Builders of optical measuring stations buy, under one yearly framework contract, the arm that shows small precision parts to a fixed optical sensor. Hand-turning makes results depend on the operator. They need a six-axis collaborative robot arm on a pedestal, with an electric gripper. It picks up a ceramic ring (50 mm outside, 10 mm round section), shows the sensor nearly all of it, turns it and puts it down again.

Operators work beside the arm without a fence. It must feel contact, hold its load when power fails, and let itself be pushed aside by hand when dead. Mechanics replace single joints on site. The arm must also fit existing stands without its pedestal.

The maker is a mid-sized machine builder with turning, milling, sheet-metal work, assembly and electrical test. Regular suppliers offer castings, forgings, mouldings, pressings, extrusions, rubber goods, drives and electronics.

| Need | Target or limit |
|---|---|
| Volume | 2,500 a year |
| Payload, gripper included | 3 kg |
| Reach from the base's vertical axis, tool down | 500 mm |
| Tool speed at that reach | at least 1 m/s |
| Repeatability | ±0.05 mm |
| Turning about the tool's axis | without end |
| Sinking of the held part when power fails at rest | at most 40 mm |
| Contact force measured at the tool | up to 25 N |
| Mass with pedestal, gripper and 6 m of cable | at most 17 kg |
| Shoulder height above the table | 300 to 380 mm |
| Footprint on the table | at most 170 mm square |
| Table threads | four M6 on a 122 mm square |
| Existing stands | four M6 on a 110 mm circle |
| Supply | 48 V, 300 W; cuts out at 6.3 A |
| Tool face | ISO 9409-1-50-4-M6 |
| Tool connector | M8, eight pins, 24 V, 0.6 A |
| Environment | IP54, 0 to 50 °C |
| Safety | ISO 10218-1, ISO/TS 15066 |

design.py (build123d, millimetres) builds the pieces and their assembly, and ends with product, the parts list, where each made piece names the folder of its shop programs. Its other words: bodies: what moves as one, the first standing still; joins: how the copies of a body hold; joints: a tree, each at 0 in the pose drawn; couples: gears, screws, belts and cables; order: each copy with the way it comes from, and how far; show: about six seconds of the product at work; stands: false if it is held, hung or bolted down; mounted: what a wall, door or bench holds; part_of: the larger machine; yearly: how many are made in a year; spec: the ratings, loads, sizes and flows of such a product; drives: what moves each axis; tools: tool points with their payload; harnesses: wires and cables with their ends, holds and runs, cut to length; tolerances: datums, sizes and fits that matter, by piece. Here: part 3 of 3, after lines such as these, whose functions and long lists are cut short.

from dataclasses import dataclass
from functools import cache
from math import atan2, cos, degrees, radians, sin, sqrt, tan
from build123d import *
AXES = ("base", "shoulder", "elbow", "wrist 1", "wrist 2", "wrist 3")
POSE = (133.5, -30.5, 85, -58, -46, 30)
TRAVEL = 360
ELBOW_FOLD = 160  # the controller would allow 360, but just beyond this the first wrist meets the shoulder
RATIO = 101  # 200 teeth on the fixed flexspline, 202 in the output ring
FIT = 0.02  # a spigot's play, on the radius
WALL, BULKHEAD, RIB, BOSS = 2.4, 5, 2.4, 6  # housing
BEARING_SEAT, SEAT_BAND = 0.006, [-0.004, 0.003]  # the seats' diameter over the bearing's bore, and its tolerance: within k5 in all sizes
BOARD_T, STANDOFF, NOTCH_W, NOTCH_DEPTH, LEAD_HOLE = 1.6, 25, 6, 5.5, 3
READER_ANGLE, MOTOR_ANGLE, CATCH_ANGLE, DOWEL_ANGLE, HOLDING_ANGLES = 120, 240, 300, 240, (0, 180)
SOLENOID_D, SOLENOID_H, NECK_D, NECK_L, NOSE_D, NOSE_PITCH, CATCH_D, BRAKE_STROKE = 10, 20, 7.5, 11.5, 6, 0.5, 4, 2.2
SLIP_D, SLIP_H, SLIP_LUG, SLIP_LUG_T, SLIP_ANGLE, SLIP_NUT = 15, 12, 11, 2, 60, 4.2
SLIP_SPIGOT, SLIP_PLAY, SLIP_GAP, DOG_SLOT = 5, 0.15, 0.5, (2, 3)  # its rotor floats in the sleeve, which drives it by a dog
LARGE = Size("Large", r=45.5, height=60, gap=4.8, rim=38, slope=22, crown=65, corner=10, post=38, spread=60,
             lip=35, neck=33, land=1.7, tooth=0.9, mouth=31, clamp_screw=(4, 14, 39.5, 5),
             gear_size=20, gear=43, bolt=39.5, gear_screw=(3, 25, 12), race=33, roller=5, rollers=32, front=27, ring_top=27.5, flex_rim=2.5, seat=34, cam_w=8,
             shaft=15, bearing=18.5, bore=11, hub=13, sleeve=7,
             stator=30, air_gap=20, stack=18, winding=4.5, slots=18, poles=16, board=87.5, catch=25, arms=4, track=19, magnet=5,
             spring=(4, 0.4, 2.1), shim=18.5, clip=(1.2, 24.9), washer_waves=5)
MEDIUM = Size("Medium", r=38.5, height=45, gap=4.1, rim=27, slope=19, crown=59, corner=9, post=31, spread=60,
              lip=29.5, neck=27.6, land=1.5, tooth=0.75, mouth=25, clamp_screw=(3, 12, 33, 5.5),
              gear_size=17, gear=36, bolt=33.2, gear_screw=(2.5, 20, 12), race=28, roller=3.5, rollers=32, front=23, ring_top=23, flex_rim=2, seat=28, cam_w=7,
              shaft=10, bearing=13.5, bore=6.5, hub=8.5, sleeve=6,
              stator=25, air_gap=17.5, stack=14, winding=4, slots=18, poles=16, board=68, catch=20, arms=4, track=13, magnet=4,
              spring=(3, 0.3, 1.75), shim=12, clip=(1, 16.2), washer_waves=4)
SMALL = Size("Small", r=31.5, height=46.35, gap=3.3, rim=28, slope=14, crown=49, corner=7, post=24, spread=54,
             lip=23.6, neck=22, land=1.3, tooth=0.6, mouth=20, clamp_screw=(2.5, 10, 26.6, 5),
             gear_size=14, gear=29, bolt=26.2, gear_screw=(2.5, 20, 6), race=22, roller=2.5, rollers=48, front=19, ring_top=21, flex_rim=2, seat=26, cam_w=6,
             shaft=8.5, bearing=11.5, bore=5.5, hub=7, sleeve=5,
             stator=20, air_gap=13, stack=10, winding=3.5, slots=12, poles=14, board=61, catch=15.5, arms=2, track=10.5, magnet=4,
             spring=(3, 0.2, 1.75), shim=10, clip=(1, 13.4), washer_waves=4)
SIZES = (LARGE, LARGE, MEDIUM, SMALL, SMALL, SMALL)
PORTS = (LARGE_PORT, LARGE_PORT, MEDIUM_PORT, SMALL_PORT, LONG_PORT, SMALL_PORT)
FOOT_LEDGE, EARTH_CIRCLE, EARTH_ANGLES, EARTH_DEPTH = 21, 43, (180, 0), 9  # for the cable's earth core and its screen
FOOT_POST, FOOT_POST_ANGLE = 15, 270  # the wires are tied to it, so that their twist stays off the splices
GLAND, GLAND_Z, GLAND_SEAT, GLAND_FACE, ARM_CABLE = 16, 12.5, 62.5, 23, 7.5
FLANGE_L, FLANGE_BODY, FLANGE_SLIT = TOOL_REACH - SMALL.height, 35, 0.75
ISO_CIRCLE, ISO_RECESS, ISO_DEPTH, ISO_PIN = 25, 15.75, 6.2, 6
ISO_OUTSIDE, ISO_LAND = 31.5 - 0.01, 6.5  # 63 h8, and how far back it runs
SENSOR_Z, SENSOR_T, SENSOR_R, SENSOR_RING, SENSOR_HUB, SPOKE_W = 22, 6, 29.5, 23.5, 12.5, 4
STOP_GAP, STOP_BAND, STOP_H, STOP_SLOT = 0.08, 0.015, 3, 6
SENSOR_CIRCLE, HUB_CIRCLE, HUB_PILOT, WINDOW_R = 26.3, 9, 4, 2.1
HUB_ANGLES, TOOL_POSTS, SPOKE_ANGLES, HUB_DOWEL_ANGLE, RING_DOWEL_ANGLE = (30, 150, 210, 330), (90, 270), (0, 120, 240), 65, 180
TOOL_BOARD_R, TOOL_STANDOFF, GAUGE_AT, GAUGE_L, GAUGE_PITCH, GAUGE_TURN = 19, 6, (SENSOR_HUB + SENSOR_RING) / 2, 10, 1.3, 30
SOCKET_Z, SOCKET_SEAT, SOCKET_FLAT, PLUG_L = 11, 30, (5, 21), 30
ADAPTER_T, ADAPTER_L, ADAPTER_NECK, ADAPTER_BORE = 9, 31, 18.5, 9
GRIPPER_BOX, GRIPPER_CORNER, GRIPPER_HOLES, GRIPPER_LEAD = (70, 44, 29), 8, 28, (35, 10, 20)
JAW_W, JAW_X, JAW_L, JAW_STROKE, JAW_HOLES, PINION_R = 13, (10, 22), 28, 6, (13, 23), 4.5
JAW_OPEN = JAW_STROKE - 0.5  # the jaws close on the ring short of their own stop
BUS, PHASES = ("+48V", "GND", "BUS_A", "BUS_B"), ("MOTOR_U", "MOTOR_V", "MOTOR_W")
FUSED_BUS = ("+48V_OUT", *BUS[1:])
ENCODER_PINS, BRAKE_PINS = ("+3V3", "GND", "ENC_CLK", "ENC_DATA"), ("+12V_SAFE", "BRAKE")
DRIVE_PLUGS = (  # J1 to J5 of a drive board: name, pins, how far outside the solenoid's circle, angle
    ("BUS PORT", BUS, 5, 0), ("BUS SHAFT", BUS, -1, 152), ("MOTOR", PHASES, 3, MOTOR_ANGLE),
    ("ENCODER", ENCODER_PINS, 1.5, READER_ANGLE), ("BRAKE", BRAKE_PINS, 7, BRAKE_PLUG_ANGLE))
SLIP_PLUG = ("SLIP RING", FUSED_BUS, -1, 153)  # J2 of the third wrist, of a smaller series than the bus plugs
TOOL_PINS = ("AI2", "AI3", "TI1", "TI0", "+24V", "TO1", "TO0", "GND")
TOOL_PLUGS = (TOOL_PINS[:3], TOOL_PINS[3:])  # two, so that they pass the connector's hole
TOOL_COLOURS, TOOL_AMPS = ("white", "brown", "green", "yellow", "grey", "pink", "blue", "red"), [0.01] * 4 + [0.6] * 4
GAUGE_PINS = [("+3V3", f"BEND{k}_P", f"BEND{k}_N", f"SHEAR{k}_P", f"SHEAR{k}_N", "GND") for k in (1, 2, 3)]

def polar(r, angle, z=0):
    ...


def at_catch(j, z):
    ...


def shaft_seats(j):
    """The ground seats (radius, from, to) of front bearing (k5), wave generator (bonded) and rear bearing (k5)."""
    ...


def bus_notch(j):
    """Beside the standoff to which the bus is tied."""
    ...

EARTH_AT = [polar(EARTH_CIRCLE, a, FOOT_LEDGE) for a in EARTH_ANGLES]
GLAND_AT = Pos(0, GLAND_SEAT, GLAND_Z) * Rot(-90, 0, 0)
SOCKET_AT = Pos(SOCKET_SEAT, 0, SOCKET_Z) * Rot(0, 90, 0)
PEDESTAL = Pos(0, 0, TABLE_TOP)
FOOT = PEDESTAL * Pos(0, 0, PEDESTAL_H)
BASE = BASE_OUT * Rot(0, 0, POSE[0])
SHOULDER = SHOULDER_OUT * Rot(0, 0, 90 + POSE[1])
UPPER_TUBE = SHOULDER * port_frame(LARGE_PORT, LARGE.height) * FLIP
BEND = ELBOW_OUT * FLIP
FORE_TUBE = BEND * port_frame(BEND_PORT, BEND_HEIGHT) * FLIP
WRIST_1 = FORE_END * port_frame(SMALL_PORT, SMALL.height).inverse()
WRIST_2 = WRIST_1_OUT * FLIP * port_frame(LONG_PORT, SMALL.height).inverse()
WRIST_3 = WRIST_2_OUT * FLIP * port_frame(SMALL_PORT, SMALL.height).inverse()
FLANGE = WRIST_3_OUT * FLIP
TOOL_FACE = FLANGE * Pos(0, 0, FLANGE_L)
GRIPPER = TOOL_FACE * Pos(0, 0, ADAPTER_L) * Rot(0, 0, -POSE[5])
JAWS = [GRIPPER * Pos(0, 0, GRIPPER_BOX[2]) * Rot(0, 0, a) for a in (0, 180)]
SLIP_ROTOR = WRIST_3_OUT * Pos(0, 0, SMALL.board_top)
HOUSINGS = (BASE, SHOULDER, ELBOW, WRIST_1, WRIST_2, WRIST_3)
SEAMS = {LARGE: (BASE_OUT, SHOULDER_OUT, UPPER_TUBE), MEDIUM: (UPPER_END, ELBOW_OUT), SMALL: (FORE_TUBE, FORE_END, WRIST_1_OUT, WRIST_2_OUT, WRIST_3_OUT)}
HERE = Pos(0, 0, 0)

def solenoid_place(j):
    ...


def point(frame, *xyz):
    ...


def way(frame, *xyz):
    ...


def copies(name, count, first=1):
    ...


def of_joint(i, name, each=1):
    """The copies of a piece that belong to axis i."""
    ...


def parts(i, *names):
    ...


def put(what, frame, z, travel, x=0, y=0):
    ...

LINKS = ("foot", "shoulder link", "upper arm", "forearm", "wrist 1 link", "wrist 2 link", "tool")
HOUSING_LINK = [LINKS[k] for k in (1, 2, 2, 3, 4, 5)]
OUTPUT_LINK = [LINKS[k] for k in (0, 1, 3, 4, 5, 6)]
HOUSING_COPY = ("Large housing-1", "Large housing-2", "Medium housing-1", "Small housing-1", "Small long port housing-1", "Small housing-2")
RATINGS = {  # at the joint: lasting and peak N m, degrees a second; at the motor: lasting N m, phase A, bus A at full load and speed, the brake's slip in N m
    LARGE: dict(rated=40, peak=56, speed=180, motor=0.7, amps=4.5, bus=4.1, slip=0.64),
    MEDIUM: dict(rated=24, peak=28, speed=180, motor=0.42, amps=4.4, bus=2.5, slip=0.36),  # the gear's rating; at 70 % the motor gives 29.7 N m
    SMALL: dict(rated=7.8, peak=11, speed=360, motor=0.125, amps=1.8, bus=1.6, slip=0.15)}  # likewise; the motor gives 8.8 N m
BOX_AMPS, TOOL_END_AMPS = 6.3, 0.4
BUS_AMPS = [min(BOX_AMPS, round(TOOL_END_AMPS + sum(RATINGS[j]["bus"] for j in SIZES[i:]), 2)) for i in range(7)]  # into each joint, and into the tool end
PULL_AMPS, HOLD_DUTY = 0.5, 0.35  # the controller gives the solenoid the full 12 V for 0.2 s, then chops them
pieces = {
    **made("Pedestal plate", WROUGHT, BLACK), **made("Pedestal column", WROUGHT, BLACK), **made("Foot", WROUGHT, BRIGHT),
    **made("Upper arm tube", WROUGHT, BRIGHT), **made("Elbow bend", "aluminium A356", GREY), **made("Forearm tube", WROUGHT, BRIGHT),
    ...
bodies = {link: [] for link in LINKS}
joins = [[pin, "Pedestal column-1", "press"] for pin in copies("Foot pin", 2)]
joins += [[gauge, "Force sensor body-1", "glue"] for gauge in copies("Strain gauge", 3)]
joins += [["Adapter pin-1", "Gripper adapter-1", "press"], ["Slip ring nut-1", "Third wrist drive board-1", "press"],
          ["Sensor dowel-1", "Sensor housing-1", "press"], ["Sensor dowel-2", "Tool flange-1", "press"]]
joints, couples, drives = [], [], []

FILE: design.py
for i, (axis, j, frame) in enumerate(zip(AXES, SIZES, HOUSINGS)):
    sense = 1 if i < 3 else -1
    turns_housing = HOUSING_LINK[i] == LINKS[i + 1]  # base and shoulder do; the others turn their output
    limit = ELBOW_FOLD if axis == "elbow" else TRAVEL
    line = {"type": "hinge", "at": point(frame, 0, 0, j.race_z), "axis": way(frame, 0, 0, sense)}
    plates, linings = of_joint(i, "clutch plate", 2), of_joint(i, "brake facing", 2)
    bodies[HOUSING_LINK[i]] += [
        HOUSING_COPY[i], *parts(i, "wear ring", "output encoder reader", "gear outer ring", "crossed rollers", "gear seal", "flexspline", "end plate",
                                "rear bearing outer ring", "stator", "stator winding", "drive board", "cap gasket", "cap"),
        *of_joint(i, "gear screw", j.gear_screw[2]), *copies("Standoff", 3, 3 * i + 1), *copies("Cap screw", 3, 3 * i + 1),
        *copies("End plate screw", 2, 2 * i + 1), f"Gear dowel-{i + 1}", f"Brake bracket-{i + 1}", *copies("Bracket screw", 2, 2 * i + 1), f"Brake solenoid-{i + 1}"]
    bodies[OUTPUT_LINK[i]] += parts(i, "gear output ring", "output encoder track", "front plate", "preload washer", "front bearing outer ring", "wire sleeve")
    bodies[f"{axis} rotor"] = parts(i, "hollow shaft", "wave generator", "front bearing inner ring", "rear bearing inner ring", "rotor",
                                    "brake spring", "brake shim", "circlip", "motor encoder ring") + [*plates, f"Encoder ring screw-{i + 1}"]
    bodies[f"{axis} brake star"], bodies[f"{axis} brake pin"] = parts(i, "brake star") + linings, [f"Brake pin-{i + 1}"]
    joins += [[*parts(i, "stator"), HOUSING_COPY[i], "glue"], [*parts(i, "cap gasket", "cap"), "glue"], *[[lining, *parts(i, "brake star"), "glue"] for lining in linings],
              [*parts(i, "wire sleeve", "front plate"), "glue"], [*parts(i, "rear bearing outer ring", "end plate"), "glue"],
              *[[*parts(i, name, "hollow shaft"), "press"] for name in ("front bearing inner ring", "rear bearing inner ring")],
              *[[*parts(i, name, "hollow shaft"), "glue"] for name in ("wave generator", "rotor")], [f"Gear dowel-{i + 1}", *parts(i, "end plate"), "press"]]
    joints += [{"name": axis, "on": LINKS[i], "moves": LINKS[i + 1], **line, **({"range": [-limit - POSE[i], limit - POSE[i]]} if i < 5 else {})},
               {"name": f"{axis} rotor", "on": HOUSING_LINK[i], "moves": f"{axis} rotor", **line},
               {"name": f"{axis} slip clutch", "on": f"{axis} rotor", "moves": f"{axis} brake star", **line, "holds_by": [plates[1], linings[1]]},
               # The coil holds the pin up; the solenoid's own spring drops it, and the star's next arm runs against it
               {"name": f"{axis} brake", "type": "slide", "on": HOUSING_LINK[i], "moves": f"{axis} brake pin", "at": point(frame * at_catch(j, j.board), 0, 0, 0),
                "axis": way(frame, 0, 0, -1), "range": [0, BRAKE_STROKE], "holds_by": [f"Brake solenoid-{i + 1}", f"Brake pin-{i + 1}"]}]
    couples.append({"follows": f"{axis} rotor", "drive": axis, "ratio": -RATIO if turns_housing else RATIO, "unit": True,
                    "between": parts(i, "wave generator", "flexspline" if turns_housing else "gear output ring")})
    drives.append({"joint": axis, "by": parts(i, "stator", "rotor"), "brake": True, **{key: RATINGS[j][key] for key in ("rated", "peak", "speed")}})

bodies["upper arm"] += ["Upper arm tube-1"]
bodies["forearm"] += ["Elbow bend-1", "Forearm tube-1"]
bodies["wrist 2 link"] += ["Slip ring stator-1", "Slip ring nut-1", "Slip ring screw-1"]
bodies["tool"] += ["Slip ring rotor-1", "Sensor housing-1", "Force sensor body-1", "Tool flange-1", "Tool seal-1", "Tool board-1", "Tool connector-1",
                   "Gripper plug-1", "Gripper adapter-1", "Adapter pin-1", "Gripper body-1", "Workpiece ring-1", *copies("Sensor screw", 6),
                   *copies("Strain gauge", 3), *copies("Hub screw", 4), *copies("Tool board standoff", 2), *copies("Tool board screw", 2),
                   *copies("Sensor dowel", 2), *copies("Thread insert", 4), *copies("Adapter screw", 4), *copies("Gripper screw", 2)]
JAW_NAMES = ("upper jaw", "lower jaw")
for k, (name, jaw) in enumerate(zip(JAW_NAMES, JAWS)):
    bodies[name] = [f"Gripper jaw-{k + 1}", f"Finger-{k + 1}", *copies("Finger screw", 2, 2 * k + 1)]
    joints.append({"name": name, "type": "slide", "on": "tool", "moves": name, "at": point(jaw, 16, 0, -6), "axis": way(jaw, 1, 0, 0), "range": [0, JAW_OPEN]})
    couples.append({"follows": name, "drive": "gripper", "ratio": round(radians(PINION_R), 4), "between": [f"Gripper jaw-{k + 1}", "Gripper pinion-1"], "unit": True})
bodies["upper jaw"] += ["Finger side screw-1"]
GRIPPER_OPEN = int(JAW_OPEN / radians(PINION_R))
bodies["gripper pinion"] = ["Gripper pinion-1"]
joints.append({"name": "gripper", "type": "hinge", "on": "tool", "moves": "gripper pinion", "at": point(JAWS[0], 0, 0, -6), "axis": way(GRIPPER, 0, 0, -1),
               "range": [0, GRIPPER_OPEN]})
drives.append({"joint": "gripper", "by": ["Gripper body-1", "Gripper pinion-1"], "rated": 0.54, "peak": 0.7, "speed": 500})

CLAMPED = (  # size, number, link, the flange with the teeth, the flange with their seats
    (LARGE, 0, "foot", "Large gear output ring-1", "Foot-1"), (LARGE, 1, "shoulder link", "Large gear output ring-2", HOUSING_COPY[0]),
    (LARGE, 2, "upper arm", "Upper arm tube-1", HOUSING_COPY[1]), (MEDIUM, 0, "upper arm", "Upper arm tube-1", HOUSING_COPY[2]),
    (MEDIUM, 1, "forearm", "Medium gear output ring-1", "Elbow bend-1"), (SMALL, 0, "forearm", "Forearm tube-1", "Elbow bend-1"),
    (SMALL, 1, "forearm", "Forearm tube-1", HOUSING_COPY[3]), (SMALL, 2, "wrist 1 link", "Small gear output ring-1", HOUSING_COPY[4]),
    (SMALL, 3, "wrist 2 link", "Small gear output ring-2", HOUSING_COPY[5]), (SMALL, 4, "tool", "Small gear output ring-3", "Sensor housing-1"))
closing = []
for j, n, link, *flanges in CLAMPED:
    halves, screws = (copies(f"{j.name} clamp {name}", 2, 2 * n + 1) for name in ("half", "screw"))
    band = f"{j.name} flat ring-{n + 1}"
    bodies[link] += [*halves, *screws, band]
    joins += [[half, flange, "clamp"] for half in halves for flange in flanges]
    closing.append([*[put([copy], SEAMS[j][n], 0, 50, y=side) for pair in (halves, screws) for copy, side in zip(pair, (1, -1))],
                    {"put": [band], "in_place": "opened"}])

def joint_steps(i):
    """One joint, built aside: the shaft goes into the gear from the output side, turning slowly so that the teeth mesh; then all into the housing."""
    axis, j, frame = AXES[i], SIZES[i], HOUSINGS[i]
    from_cap, from_output = (lambda *names: put(parts(i, *names), frame, 1, j.top)), (lambda *names: put(parts(i, *names), frame, -1, j.top))
    last, (lower, upper) = i == 5, (put([plate], frame, 1, j.top) for plate in of_joint(i, "clutch plate", 2))
    nut = {"group": f"{axis} board", "steps": [{"put": parts(i, "drive board")}, put(["Slip ring nut-1"], frame, -1, 20)]}
    slip_ring = [put(["Slip ring stator-1", "Slip ring rotor-1"], frame, 1, 50), put(["Slip ring screw-1"], frame, 1, 50)]
    return [
        {"group": f"{axis} shaft", "steps": [
            {"put": parts(i, "hollow shaft")}, from_output("wave generator"), from_output("front bearing inner ring", "front bearing outer ring"),
            from_cap("rear bearing inner ring", "rear bearing outer ring")]},
        {"group": f"{axis} end plate", "steps": [{"put": parts(i, "end plate")}, put([f"Gear dowel-{i + 1}"], frame, 1, 20)]},
        {"group": f"{axis} front plate", "steps": [{"put": parts(i, "front plate")}, from_cap("preload washer")]},
        {"group": f"{axis} gear", "steps": [
            {"put": parts(i, "gear output ring", "gear outer ring", "crossed rollers", "gear seal", "output encoder track", "output encoder reader", "flexspline")},
            put([f"@{axis} end plate"], frame, 1, j.top), put(copies("End plate screw", 2, 2 * i + 1), frame, -1, 50),
            put([f"@{axis} shaft"], frame, -1, j.top), put([f"@{axis} front plate"], frame, -1, 20), from_cap("rotor")]},
        {"group": f"{axis} star", "steps": [
            {"put": parts(i, "brake star")}, *[put([lining], frame, side, 20) for lining, side in zip(of_joint(i, "brake facing", 2), (-1, 1))]]},
        *[nut] * last,
        {"group": f"{axis} cap", "steps": [{"put": parts(i, "cap")}, from_output("cap gasket")]},
        {"group": axis, "steps": [
            {"put": [HOUSING_COPY[i]]}, from_output("stator", "stator winding"), put([f"@{axis} gear"], frame, -1, j.top),
            put(of_joint(i, "gear screw", j.gear_screw[2]), frame, -1, 50), from_output("wear ring"), from_cap("wire sleeve"),
            lower, put([f"@{axis} star"], frame, 1, j.top), upper, from_cap("brake spring"), from_cap("brake shim"), from_cap("circlip"), from_cap("motor encoder ring"),
            put([f"Encoder ring screw-{i + 1}"], frame, 0, 60, x=1), put([f"Brake bracket-{i + 1}"], frame, 1, 60),
            put(copies("Bracket screw", 2, 2 * i + 1), frame, 1, 60), put([f"@{axis} board"] if last else parts(i, "drive board"), frame, 1, 60),
            put([f"Brake solenoid-{i + 1}", f"Brake pin-{i + 1}"], frame, 1, 50), *slip_ring * last, put(copies("Standoff", 3, 3 * i + 1), frame, 1, 50)]}]


order = [
    {"group": "pedestal", "steps": [{"put": ["Pedestal column-1"]}, put(copies("Foot pin", 2), HERE, 1, 20), put(["Pedestal plate-1"], HERE, -1, 30),
                                    put(copies("Column screw", 4), HERE, -1, 40)]},
    {"group": "foot", "steps": [{"put": ["Foot-1"]}, put(["Cable gland-1"], GLAND_AT, 1, 30), put([*copies("Earth screw", 2), "Foot standoff-1"], HERE, -1, 30)]},
    *[step for i in range(6) for step in joint_steps(i)],
    {"group": "sensor", "steps": [{"put": ["Force sensor body-1"]}, put(copies("Strain gauge", 3), FLANGE, -1, 10),
                                  put(copies("Tool board standoff", 2), FLANGE, -1, 20)]},
    {"group": "tool plate", "steps": [{"put": ["Tool flange-1"]}, put(copies("Thread insert", 4), FLANGE, 1, 20), put(["Sensor dowel-2"], FLANGE, -1, 20),
                                      {"put": ["Tool seal-1"], "in_place": "opened"}]},
    {"group": "tool end", "steps": [
        {"put": ["Sensor housing-1"]}, put(["Sensor dowel-1"], FLANGE, 1, 30), put(["@sensor"], FLANGE, 1, 30), put(copies("Sensor screw", 6), FLANGE, 1, 30),
        put(["@tool plate"], FLANGE, 1, 30), put(copies("Hub screw", 4), FLANGE, -1, 50), put(["Tool board-1"], FLANGE, -1, 30),
        put(copies("Tool board screw", 2), FLANGE, -1, 30), put(["Tool connector-1"], FLANGE, 0, 20, x=1)]},
    {"group": "adapter", "steps": [{"put": ["Gripper adapter-1"]}, put(["Adapter pin-1"], FLANGE, -1, 20)]},
    {"put": ["@pedestal"]}, put(copies("Table screw", 4), HERE, 1, 40), put(["@foot"], HERE, 1, 30), put(copies("Foot bolt", 4), HERE, 1, 110),
    put(["@base"], BASE, 1, 30), *closing[0], put(["@shoulder"], SHOULDER, 1, 30), *closing[1],
    put(["Upper arm tube-1"], UPPER_TUBE, 1, 30), *closing[2], put(["@elbow"], UPPER_TUBE, 1, 30), *closing[3],
    put(["Elbow bend-1"], BEND, 1, 30), *closing[4], put(["Forearm tube-1"], FORE_TUBE, 1, 30), *closing[5],
    put(["@wrist 1"], FORE_TUBE, 1, 30), *closing[6], put(["@wrist 2"], WRIST_1, -1, 30), *closing[7],
    put(["@wrist 3"], WRIST_2, -1, 30), *closing[8], put(["@tool end"], FLANGE, 1, 30), *closing[9],
    *[put(what, HOUSINGS[i], 1, 60) for i in range(6) for what in ([f"@{AXES[i]} cap"], copies("Cap screw", 3, 3 * i + 1))],
    put(["@adapter"], FLANGE, 1, 20), put(copies("Adapter screw", 4), FLANGE, 1, 50), put(["Gripper body-1", "Gripper pinion-1", *copies("Gripper jaw", 2)], FLANGE, 1, 20),
    put(copies("Gripper screw", 2), FLANGE, 1, 70),
    *[put(what, jaw, 0, 30, x=1) for k, jaw in enumerate(JAWS) for what in ([f"Finger-{k + 1}"], copies("Finger screw", 2, 2 * k + 1))],
    put(["Finger side screw-1"], JAWS[0], 0, 20, y=-1), put(["Gripper plug-1"], FLANGE, 0, 20, x=1),
    {**put(["Workpiece ring-1"], FLANGE, 1, 50), "aside": {copy: way(jaw, JAW_OPEN, 0, 0) for name, jaw in zip(JAW_NAMES, JAWS) for copy in bodies[name]}}]

#   48 V, 6.3 A   PELV from the control box, which cuts it on an overcurrent; arm cable, then from board to board; a fuse and a smaller plug for the slip ring
#   stop            the drives brake the arm, then the box cuts the 48 V; its braking resistor stays on the arm's side of the contactors and holds the bus under 52 V
#   RS-485          twisted with the supply as a star quad: each pair lies on a diagonal, so that neither couples into the other
#   12 V, 0.7 A   step-down on each drive board, off under 38 V; through the monitor's switch to gate drivers and brake solenoid
#   3.3 V, 0.1 A  step-down on every board: controllers, encoders, strain gauges, bus driver
#   3.3 V, 0.02 A the monitor's own regulator on each drive board, for it, its bus driver and its motor sensor
#   24 V, 0.6 A   a step-down of its own on the tool board, 1 A, set to 0, 12 or 24 V and cut on an overload; to the tool connector and the gripper
#   motor           three half bridges of its drive board, plug J3, motor lead
#   output encoder  controller and monitor of its drive board, plug J4, encoder lead
#   motor encoder   two sensor chips under the drive board, at the magnet ring's rim: one for the controller, one for the monitor
#   brake           between the monitor's switch and the controller's transistor, so either drops the pin; plug J5, brake lead
#   force sensor    converter on the tool board, pads J4 to J6, gauge leads
#   earth           the arm cable's core and screen end on screws in the foot. The links need none at 48 V; each has 1 M and 10 nF to its board's ground
PLUG_HEIGHT, BUS_PLUG_HEIGHT, SIGNAL_PLUG_HEIGHT = {LARGE: 16, MEDIUM: 16, SMALL: 11}, 16, 7
SERVICE_LOOP = ((7, 200), (13, 240), (14, 290), (9, 340))
BUS_COLOURS = ("red", "black", "white", "black")
# PTFE wire for flexing. AWG20 bears 8.8 A and 2500 degrees of twist a metre; AWG22, for the short shafts of wrists 1 and 2, bears 6.6 A and 3000
SUPPLY_AWG, PAIR_AWG, BUS_BUNDLE = {LARGE: 20, MEDIUM: 20, SMALL: 22}, 26, 2.7
TIE_HEIGHT = 13
LEADS = {LARGE: ("AWG22", 73, 115, 36), MEDIUM: ("AWG22", 68, 95, 34), SMALL: ("AWG24", 54, 85, 32)}  # motor wire; free lengths of motor, encoder and brake lead
TAILS = {LARGE: (41, 40), MEDIUM: (36, 38), SMALL: (29, 37)}  # from the bus plugs J1 and J2 to their ties


def inside(i, r, angle, z):
    return point(HOUSINGS[i], *polar(r, angle, z))


def board_plug(i, number, **more):
    return {"board": parts(i, "drive board")[0], "ref": f"J{number}", **more}


def lead(copy, frame, at, out, row, pitch, by="lead"):
    return {"on": copy, "by": by, "at": point(frame, *at), "out": way(frame, *out), "row": way(frame, *row), "pitch": pitch}


def down_the_notch(i, number):
    j, (_, _, beyond, angle) = SIZES[i], DRIVE_PLUGS[number - 1]
    plug, notch, top = j.catch + beyond, j.board_r - 2.5, j.board_top + (PLUG_HEIGHT[j] if number < 4 else SIGNAL_PLUG_HEIGHT)
    return [inside(i, (plug + notch) / 2, angle, top + (notch - plug) / 2 + 2), inside(i, notch, angle, top - 2), inside(i, notch, angle, j.board - 2)]


def tie_place(i, number):
    """On a flat of a standoff: beside the notch for J1, opposite the port for J2."""
    j = SIZES[i]
    angle, flat = (j.spread, 240) if number == 1 else (180, 120)
    return HOUSINGS[i] * Rot(0, 0, angle) * Pos(j.post, 0, j.board_top) * Pos(polar(2.75 + BUS_BUNDLE / 2, flat, TIE_HEIGHT))


def tie(i, number):
    return {"tie": f"Standoff-{3 * i + number}", "at": point(tie_place(i, number), 0, 0, 0), "along": way(HOUSINGS[i], 0, 0, 1)}


def plug_to_tie(i, number):
    """The tail that lies still: J1's arches down into its tie, J2's goes on down and comes up into it."""
    j, (_, _, beyond, angle) = SIZES[i], DRIVE_PLUGS[number - 1]
    plug, held = Vector(polar(j.catch + beyond, angle)), (HOUSINGS[i].inverse() * tie_place(i, number)).position
    arch = ((0.5, BUS_PLUG_HEIGHT + 7),) if number == 1 else ((0.25, BUS_PLUG_HEIGHT + 5), (0.5, TIE_HEIGHT), (0.75, TIE_HEIGHT - 7))
    return [point(HOUSINGS[i], plug.X + share * (held.X - plug.X), plug.Y + share * (held.Y - plug.Y), j.board_top + z) for share, z in arch]


def out_of_port(i):
    j = SIZES[i]
    return [point(HOUSINGS[i] * bus_notch(j), 0, 0, j.board), inside(i, j.r - 5, j.spread / 4, j.height + 4), inside(i, PORTS[i], 0, j.height)]


def down_the_shaft(i):
    """The wires arch up under the cap, so that they enter the sleeve straight and are not bent over its mouth."""
    j = SIZES[i]
    return [inside(i, j.post / 2, 175, j.board_top + TIE_HEIGHT + j.post / 2), *[inside(i, 0, 0, z) for z in (j.board_top + TIE_HEIGHT, j.board, j.seat, 0)]]


def along_the_port(i):
    """The wires keep to the axis of the joint at this port as far in as the brake allows, so that their twist spreads over all that length."""
    j = SIZES[i]
    return [inside(i, j.catch + 12, 0, j.height), inside(i, j.catch + 8, j.spread / 3, j.height + 3), out_of_port(i)[0]]


def harness(name, after, start, end, length, through, nets, wires, amps, **cover):
    return {"name": name, "after": after, "ends": {"a": start, "b": end}, "runs": [{"via": ["a", length, *through, "b"], **cover}],
            "wires": [[net, f"a.{k + 1}", f"b.{k + 1}", wire, load] for k, (net, wire, load) in enumerate(zip(nets, wires, amps))]}


def bus_wires(power, amps, insulation="PTFE flex", supply=BUS[0]):
    return (supply, *BUS[1:]), [f"AWG{size} {insulation} {colour}" for size, colour in zip((power, power, PAIR_AWG, PAIR_AWG), BUS_COLOURS)], (amps, amps, 0.05, 0.05)


def bus_plug(i, number, **more):
    """Latched. It passes the notches and all sleeves but the wrists', where the crimped contacts are pushed into it under the open cap."""
    return board_plug(i, number, amps=6.5, keyed=f"{('black', 'natural')[number - 1]} housing, with that colour's key", **more)


def twisted(*via):
    return {"via": list(via), "cover": "twisted"}


def bus(i, numbers, length, through):
    """Fine-stranded wires, tied on both sides of the joint: they twist between the ties, and the plugs carry no load."""
    out, into = numbers
    whole = harness(f"Bus from {AXES[i]} to {AXES[i + 1]}", f"@{AXES[i + 1]}", bus_plug(i, out, fitted_in_place=SIZES[i] is SMALL), bus_plug(i + 1, into),
                    length, through, *bus_wires(SUPPLY_AWG[SIZES[i]], BUS_AMPS[i + 1]))
    return {**whole, "holds": {"near": tie(i, out), "far": tie(i + 1, into)},
            "runs": [twisted("a", TAILS[SIZES[i]][out - 1], *plug_to_tie(i, out), "near", length, *through,
                             "far", TAILS[SIZES[i + 1]][into - 1], *plug_to_tie(i + 1, into)[::-1], "b")]}


ARM_CORES = ((0.75, "red"), (0.75, "black"), (0.25, "white"), (0.25, "brown"))  # too thick for the bus plug: butt splices join them to its wires
ARM_AMPS = (BOX_AMPS, BOX_AMPS, 0.05, 0.05)
FOOT_TIE = polar(EARTH_CIRCLE - 2.75 - BUS_BUNDLE / 2, FOOT_POST_ANGLE, FOOT_LEDGE - FOOT_POST / 2 - 1)
harnesses = [
    {"name": "Arm cable", "after": "Foot standoff-1",  # 6 m long, three cores of 0.75 and a twisted pair; only its end is drawn
     "ends": {"box": {"by": "open", "at": point(PEDESTAL, -20, 190, 4), "out": [0.2, -1, 0]},
              "strip": {"by": "strip", "at": point(FOOT, 0, 32, GLAND_Z), "along": [0, -1, 0]},
              "splices": {"by": "splice", "at": point(FOOT, -8, -5, GLAND_Z), "along": [-0.5, -1, 0]},
              **{name: {"on": f"Earth screw-{k + 1}", "by": "ring M3", "at": point(FOOT, *EARTH_AT[k]), "out": way(FOOT, *polar(-1, EARTH_ANGLES[k])), "row": [0, 0, -1]}
                 for k, name in enumerate(("earth", "screen"))},
              "base": bus_plug(0, 2, after="@base", fitted_in_place=True)},
     "holds": {"gland": {"by": "Cable gland-1", "at": point(FOOT * GLAND_AT, 0, 0, 12), "along": [0, -1, 0]},
               "low": {"tie": "Foot standoff-1", "at": point(FOOT, *FOOT_TIE), "along": [0, 0, 1]}, "top": {**tie(0, 2), "after": "@base"}},
     "runs": [["box", 270, point(PEDESTAL, -8, 135, 50), point(PEDESTAL, 0, 128, 165), "gland", 42.5, "strip"], ["strip", 55, "earth"], ["strip", 55, "screen"],
              twisted("strip", 39, "splices", 48, point(FOOT, -10, -27, 5), "low", 262, point(FOOT, 0, -28, 25), point(FOOT, 0, -6, 36), point(FOOT, 0, 0, 52),
                      *down_the_shaft(0)[::-1], "top", TAILS[LARGE][1], *plug_to_tie(0, 2)[::-1], "base")],
     "cables": [{"kind": "5x0.75 screened robot cable", "d": ARM_CABLE, "from": "box", "to": "strip",
                 "cores": [[net, str(k + 1), str(k + 1), colour, amps] for k, (net, colour, amps) in
                           enumerate(zip((*BUS, "PE", "SCREEN"), (*[f"{colour} {size} mm2" for size, colour in ARM_CORES], "green-yellow", "screen"), (*ARM_AMPS, 0, 0)))]}],
     "wires": [*[[net, f"strip.{k}", f"splices.{k}", f"{size} mm2 flex {colour}", amps] for k, (net, (size, colour), amps) in enumerate(zip(BUS, ARM_CORES, ARM_AMPS), 1)],
               *[[net, f"splices.{k}", f"base.{k}", wire, amps] for k, (net, wire, amps) in enumerate(zip(*bus_wires(SUPPLY_AWG[LARGE], BOX_AMPS)), 1)],
               ["PE", "strip.5", "earth.1", "0.75 mm2 green-yellow"], ["SCREEN", "strip.6", "screen.1", "0.5 mm2 black"]]},
    bus(0, (1, 2), 252, along_the_port(0)[::-1] + down_the_shaft(1)[::-1]),
    bus(1, (1, 1), 270, out_of_port(1) + out_of_port(2)[::-1]),
    bus(2, (2, 1), 380, [*down_the_shaft(2), point(BEND, 0, 0, 8), point(BEND, 14, 0, 31), point(FORE_TUBE, 0, 0, 0), *out_of_port(3)[::-1]]),
    bus(3, (2, 1), 186, down_the_shaft(3) + along_the_port(4)),
    bus(4, (2, 1), 178, down_the_shaft(4) + along_the_port(5)),
    harness("Slip ring, fixed leads", "Standoff-18", lead("Slip ring stator-1", WRIST_3, (0, 0, SMALL.board_top + SLIP_H), (0, 0, 1), (0, -1, 0), 1.2),
            board_plug(5, 2), 30, [inside(5, SMALL.catch / 2, SLIP_PLUG[3], SMALL.board_top + SLIP_H + 8)],
            *bus_wires(26, TOOL_END_AMPS, "PTFE", FUSED_BUS[0]), cover="twisted"),
    harness("Slip ring, turning leads", "Standoff-18", lead("Slip ring rotor-1", SLIP_ROTOR, (0, 0, -BOARD_T - SLIP_GAP - SLIP_SPIGOT), (0, 0, -1), (0, 1, 0), 1),
            {"board": "Tool board-1", "ref": "J1"}, 125, [point(FLANGE, 0, 0, 3), *[point(FLANGE, *polar(r, a, 7.5)) for r, a in SERVICE_LOOP]],
            *bus_wires(26, TOOL_END_AMPS, "PTFE"), cover="twisted"),
    {"name": "Tool connector leads", "after": "Tool connector-1",
     "ends": {"a": lead("Tool connector-1", FLANGE * SOCKET_AT, (0, 0, -8), (0, 0, -1), (0, -1, 0), 0.8),
              **{f"J{k}": {"board": "Tool board-1", "ref": f"J{k}"} for k in (2, 3)}},
     "runs": [["a", 35, "J2"], ["a", 40, "J3"]],
     "wires": [[net, f"a.{k + 1}", pin, f"AWG30 PTFE {TOOL_COLOURS[k]}", TOOL_AMPS[k]] for k, (net, pin) in
               enumerate(zip(TOOL_PINS, [f"J{ref}.{n + 1}" for ref, nets in enumerate(TOOL_PLUGS, 2) for n in range(len(nets))]))]},
    *[harness(f"Gauge leads {k + 1}", "Tool board-1", lead(f"Strain gauge-{k + 1}", FLANGE * Rot(0, 0, a), (GAUGE_AT, 0, SENSOR_Z - 0.3), (0, 0.6, -0.8), (1, 0, 0), 0.8),
              {"board": "Tool board-1", "ref": f"J{k + 4}"}, 24,
              [point(FLANGE, *polar(r, a + GAUGE_TURN - back, z)) for r, back, z in ((TOOL_BOARD_R + 1.8, 10, 15), (TOOL_BOARD_R, 2, 10))], GAUGE_PINS[k],
              [f"AWG32 PTFE {colour}" for colour in ("red", "green", "white", "yellow", "blue", "black")], [0.01] * 6) for k, a in enumerate(SPOKE_ANGLES)],
    {"name": "Gripper cable", "after": "Gripper plug-1",
     "ends": {"plug": {"on": "Tool connector-1", "drawn": "Gripper plug-1", "by": "M8 8", "at": point(FLANGE * SOCKET_AT, 0, 0, PLUG_L), "out": way(FLANGE, 1, 0, 0)},
              "hand": {"on": "Gripper body-1", "by": "mould", "at": point(GRIPPER, *GRIPPER_LEAD), "out": way(GRIPPER, 1, 0, 0)}},
     "runs": [["plug", 170, point(GRIPPER, 87, 45, -57), point(GRIPPER, 96, 35, -22), point(GRIPPER, 71, 16, 14), "hand"]],
     "cables": [{"kind": "8x0.14 cable", "d": 4.6, "from": "plug", "to": "hand",
                 "cores": [[net, str(k + 1), str(k + 1), colour, amps] for k, (net, colour, amps) in enumerate(zip(TOOL_PINS, TOOL_COLOURS, TOOL_AMPS))]}]}]

for i, (axis, j, frame) in enumerate(zip(AXES, SIZES, HOUSINGS)):
    (size, motor, encoder, brake), after, title = LEADS[j], f"Standoff-{3 * i + 3}", axis.capitalize()
    harnesses += [
        harness(f"{title} motor lead", after,
                lead(parts(i, "stator winding")[0], frame * Rot(0, 0, MOTOR_ANGLE), (j.stator - 2, 0, j.stack_top + 1.5), (1, 0, 0), (0, 1, 0), 1.5),
                board_plug(i, 3), motor, [inside(i, j.board_r - 2.5, MOTOR_ANGLE, j.star_z), *down_the_notch(i, 3)[::-1]], PHASES,
                [f"{size} PTFE {colour}" for colour in ("yellow", "green", "blue")], [RATINGS[j]["amps"]] * 3),
        harness(f"{title} encoder lead", after,
                lead(parts(i, "output encoder reader")[0], frame * Rot(0, 0, READER_ANGLE), (j.bolt, 0, j.ring_foot + 2.6), (0, 0, 1), (0, 1, 0), 0.7),
                board_plug(i, 4, fitted_in_place=True), encoder, [inside(i, j.bolt, READER_ANGLE, j.seat + BULKHEAD), *down_the_notch(i, 4)[::-1]], ENCODER_PINS,
                [f"AWG32 PTFE {colour}" for colour in ("red", "black", "orange", "grey")], [0.02] * 4, cover="shrink"),
        harness(f"{title} brake lead", after,
                lead(f"Brake solenoid-{i + 1}", frame * solenoid_place(j), (0, 0, NECK_L + SOLENOID_H), (0, 0, 1), (1, 0, 0), 1),
                board_plug(i, 5), brake, [], BRAKE_PINS, ["AWG30 PTFE red", "AWG30 PTFE blue"], [PULL_AMPS * HOLD_DUTY] * 2)]


def shaft_tolerances(j):
    front, _, rear = ([0, r, (start + end) / 2] for r, start, end in shaft_seats(j))
    return {"datums": [front, rear], "features": [{"at": seat, "size": SEAT_BAND} for seat in (front, rear)]}


product = {
    "name": "Six-axis collaborative robot arm, 3 kg, on a pedestal",
    "yearly": 2500,
    "pieces": pieces, "bodies": bodies, "joins": joins, "joints": joints, "couples": couples, "drives": drives, "order": order, "harnesses": harnesses,
    "tools": [{"on": "Tool flange-1", "at": point(TOOL_FACE, 0, 0, 0), "payload_kg": 3}],  # the gripper counts toward these 3 kg
    "tolerances": {"Tool flange": {"datums": [[0, ISO_CIRCLE, FLANGE_L], [0, ISO_RECESS, FLANGE_L - 3]],
                                   "features": [{"at": [0, ISO_RECESS, FLANGE_L - 3], "size": "H7"},
                                                {"at": [0, ISO_OUTSIDE, FLANGE_L - 3], "size": [-0.026, 0.02], "position": 0.03},  # 63 h8
                                                {"at": [ISO_CIRCLE, ISO_PIN / 2, FLANGE_L - 3], "size": "H7", "position": 0.04},
                                                *[{"at": [r, 0, SENSOR_Z + SENSOR_T + gap], "place": STOP_BAND} for r, gap in ((HUB_CIRCLE, 0), (SENSOR_CIRCLE, STOP_GAP))]]},
                   "Gripper adapter": {"datums": [[0, ISO_CIRCLE, 0], [0, ISO_RECESS - 2 * FIT, -2]],
                                       "features": [{"at": [ISO_CIRCLE, 0, ADAPTER_T / 2], "position": 0.04}]},
                   **{f"{j.name} hollow shaft": shaft_tolerances(j) for j in RATINGS}},
    "stands": False, "mounted": ["Pedestal plate-1", *copies("Table screw", 4)], "part_of": "measuring station",  # its table takes the screws
    "show": [
        {"move": {"wrist 3": 180, "wrist 2": 15}, "seconds": 1.2},
        {"move": {"base": -55, "shoulder": -40, "elbow": -15, "wrist 1": -32, "wrist 2": -44, "wrist 3": 0}, "seconds": 1.6},
        {"move": {"base": -75, "shoulder": -3, "elbow": -12, "wrist 1": -71.5}, "seconds": 1.2},
        {"move": {"gripper": GRIPPER_OPEN}, "seconds": 0.3},
        {"move": {"gripper": 0}, "seconds": 0.3},
        {"move": {axis: 0 for axis in AXES}, "seconds": 1.8}],
    # The arm weighs 11.2 kg with its 6 m of cable; pedestal 3.7 kg and gripper 0.5 kg are estimates.
    "spec": {"grams": 11200 + 3700 + 500, "volts": 48, "watts": 300, "ip": 54, "celsius": [0, 50], "mates": [["Tool flange-1", "PCD 50"], ["Foot-1", "PCD 110"]]},
}
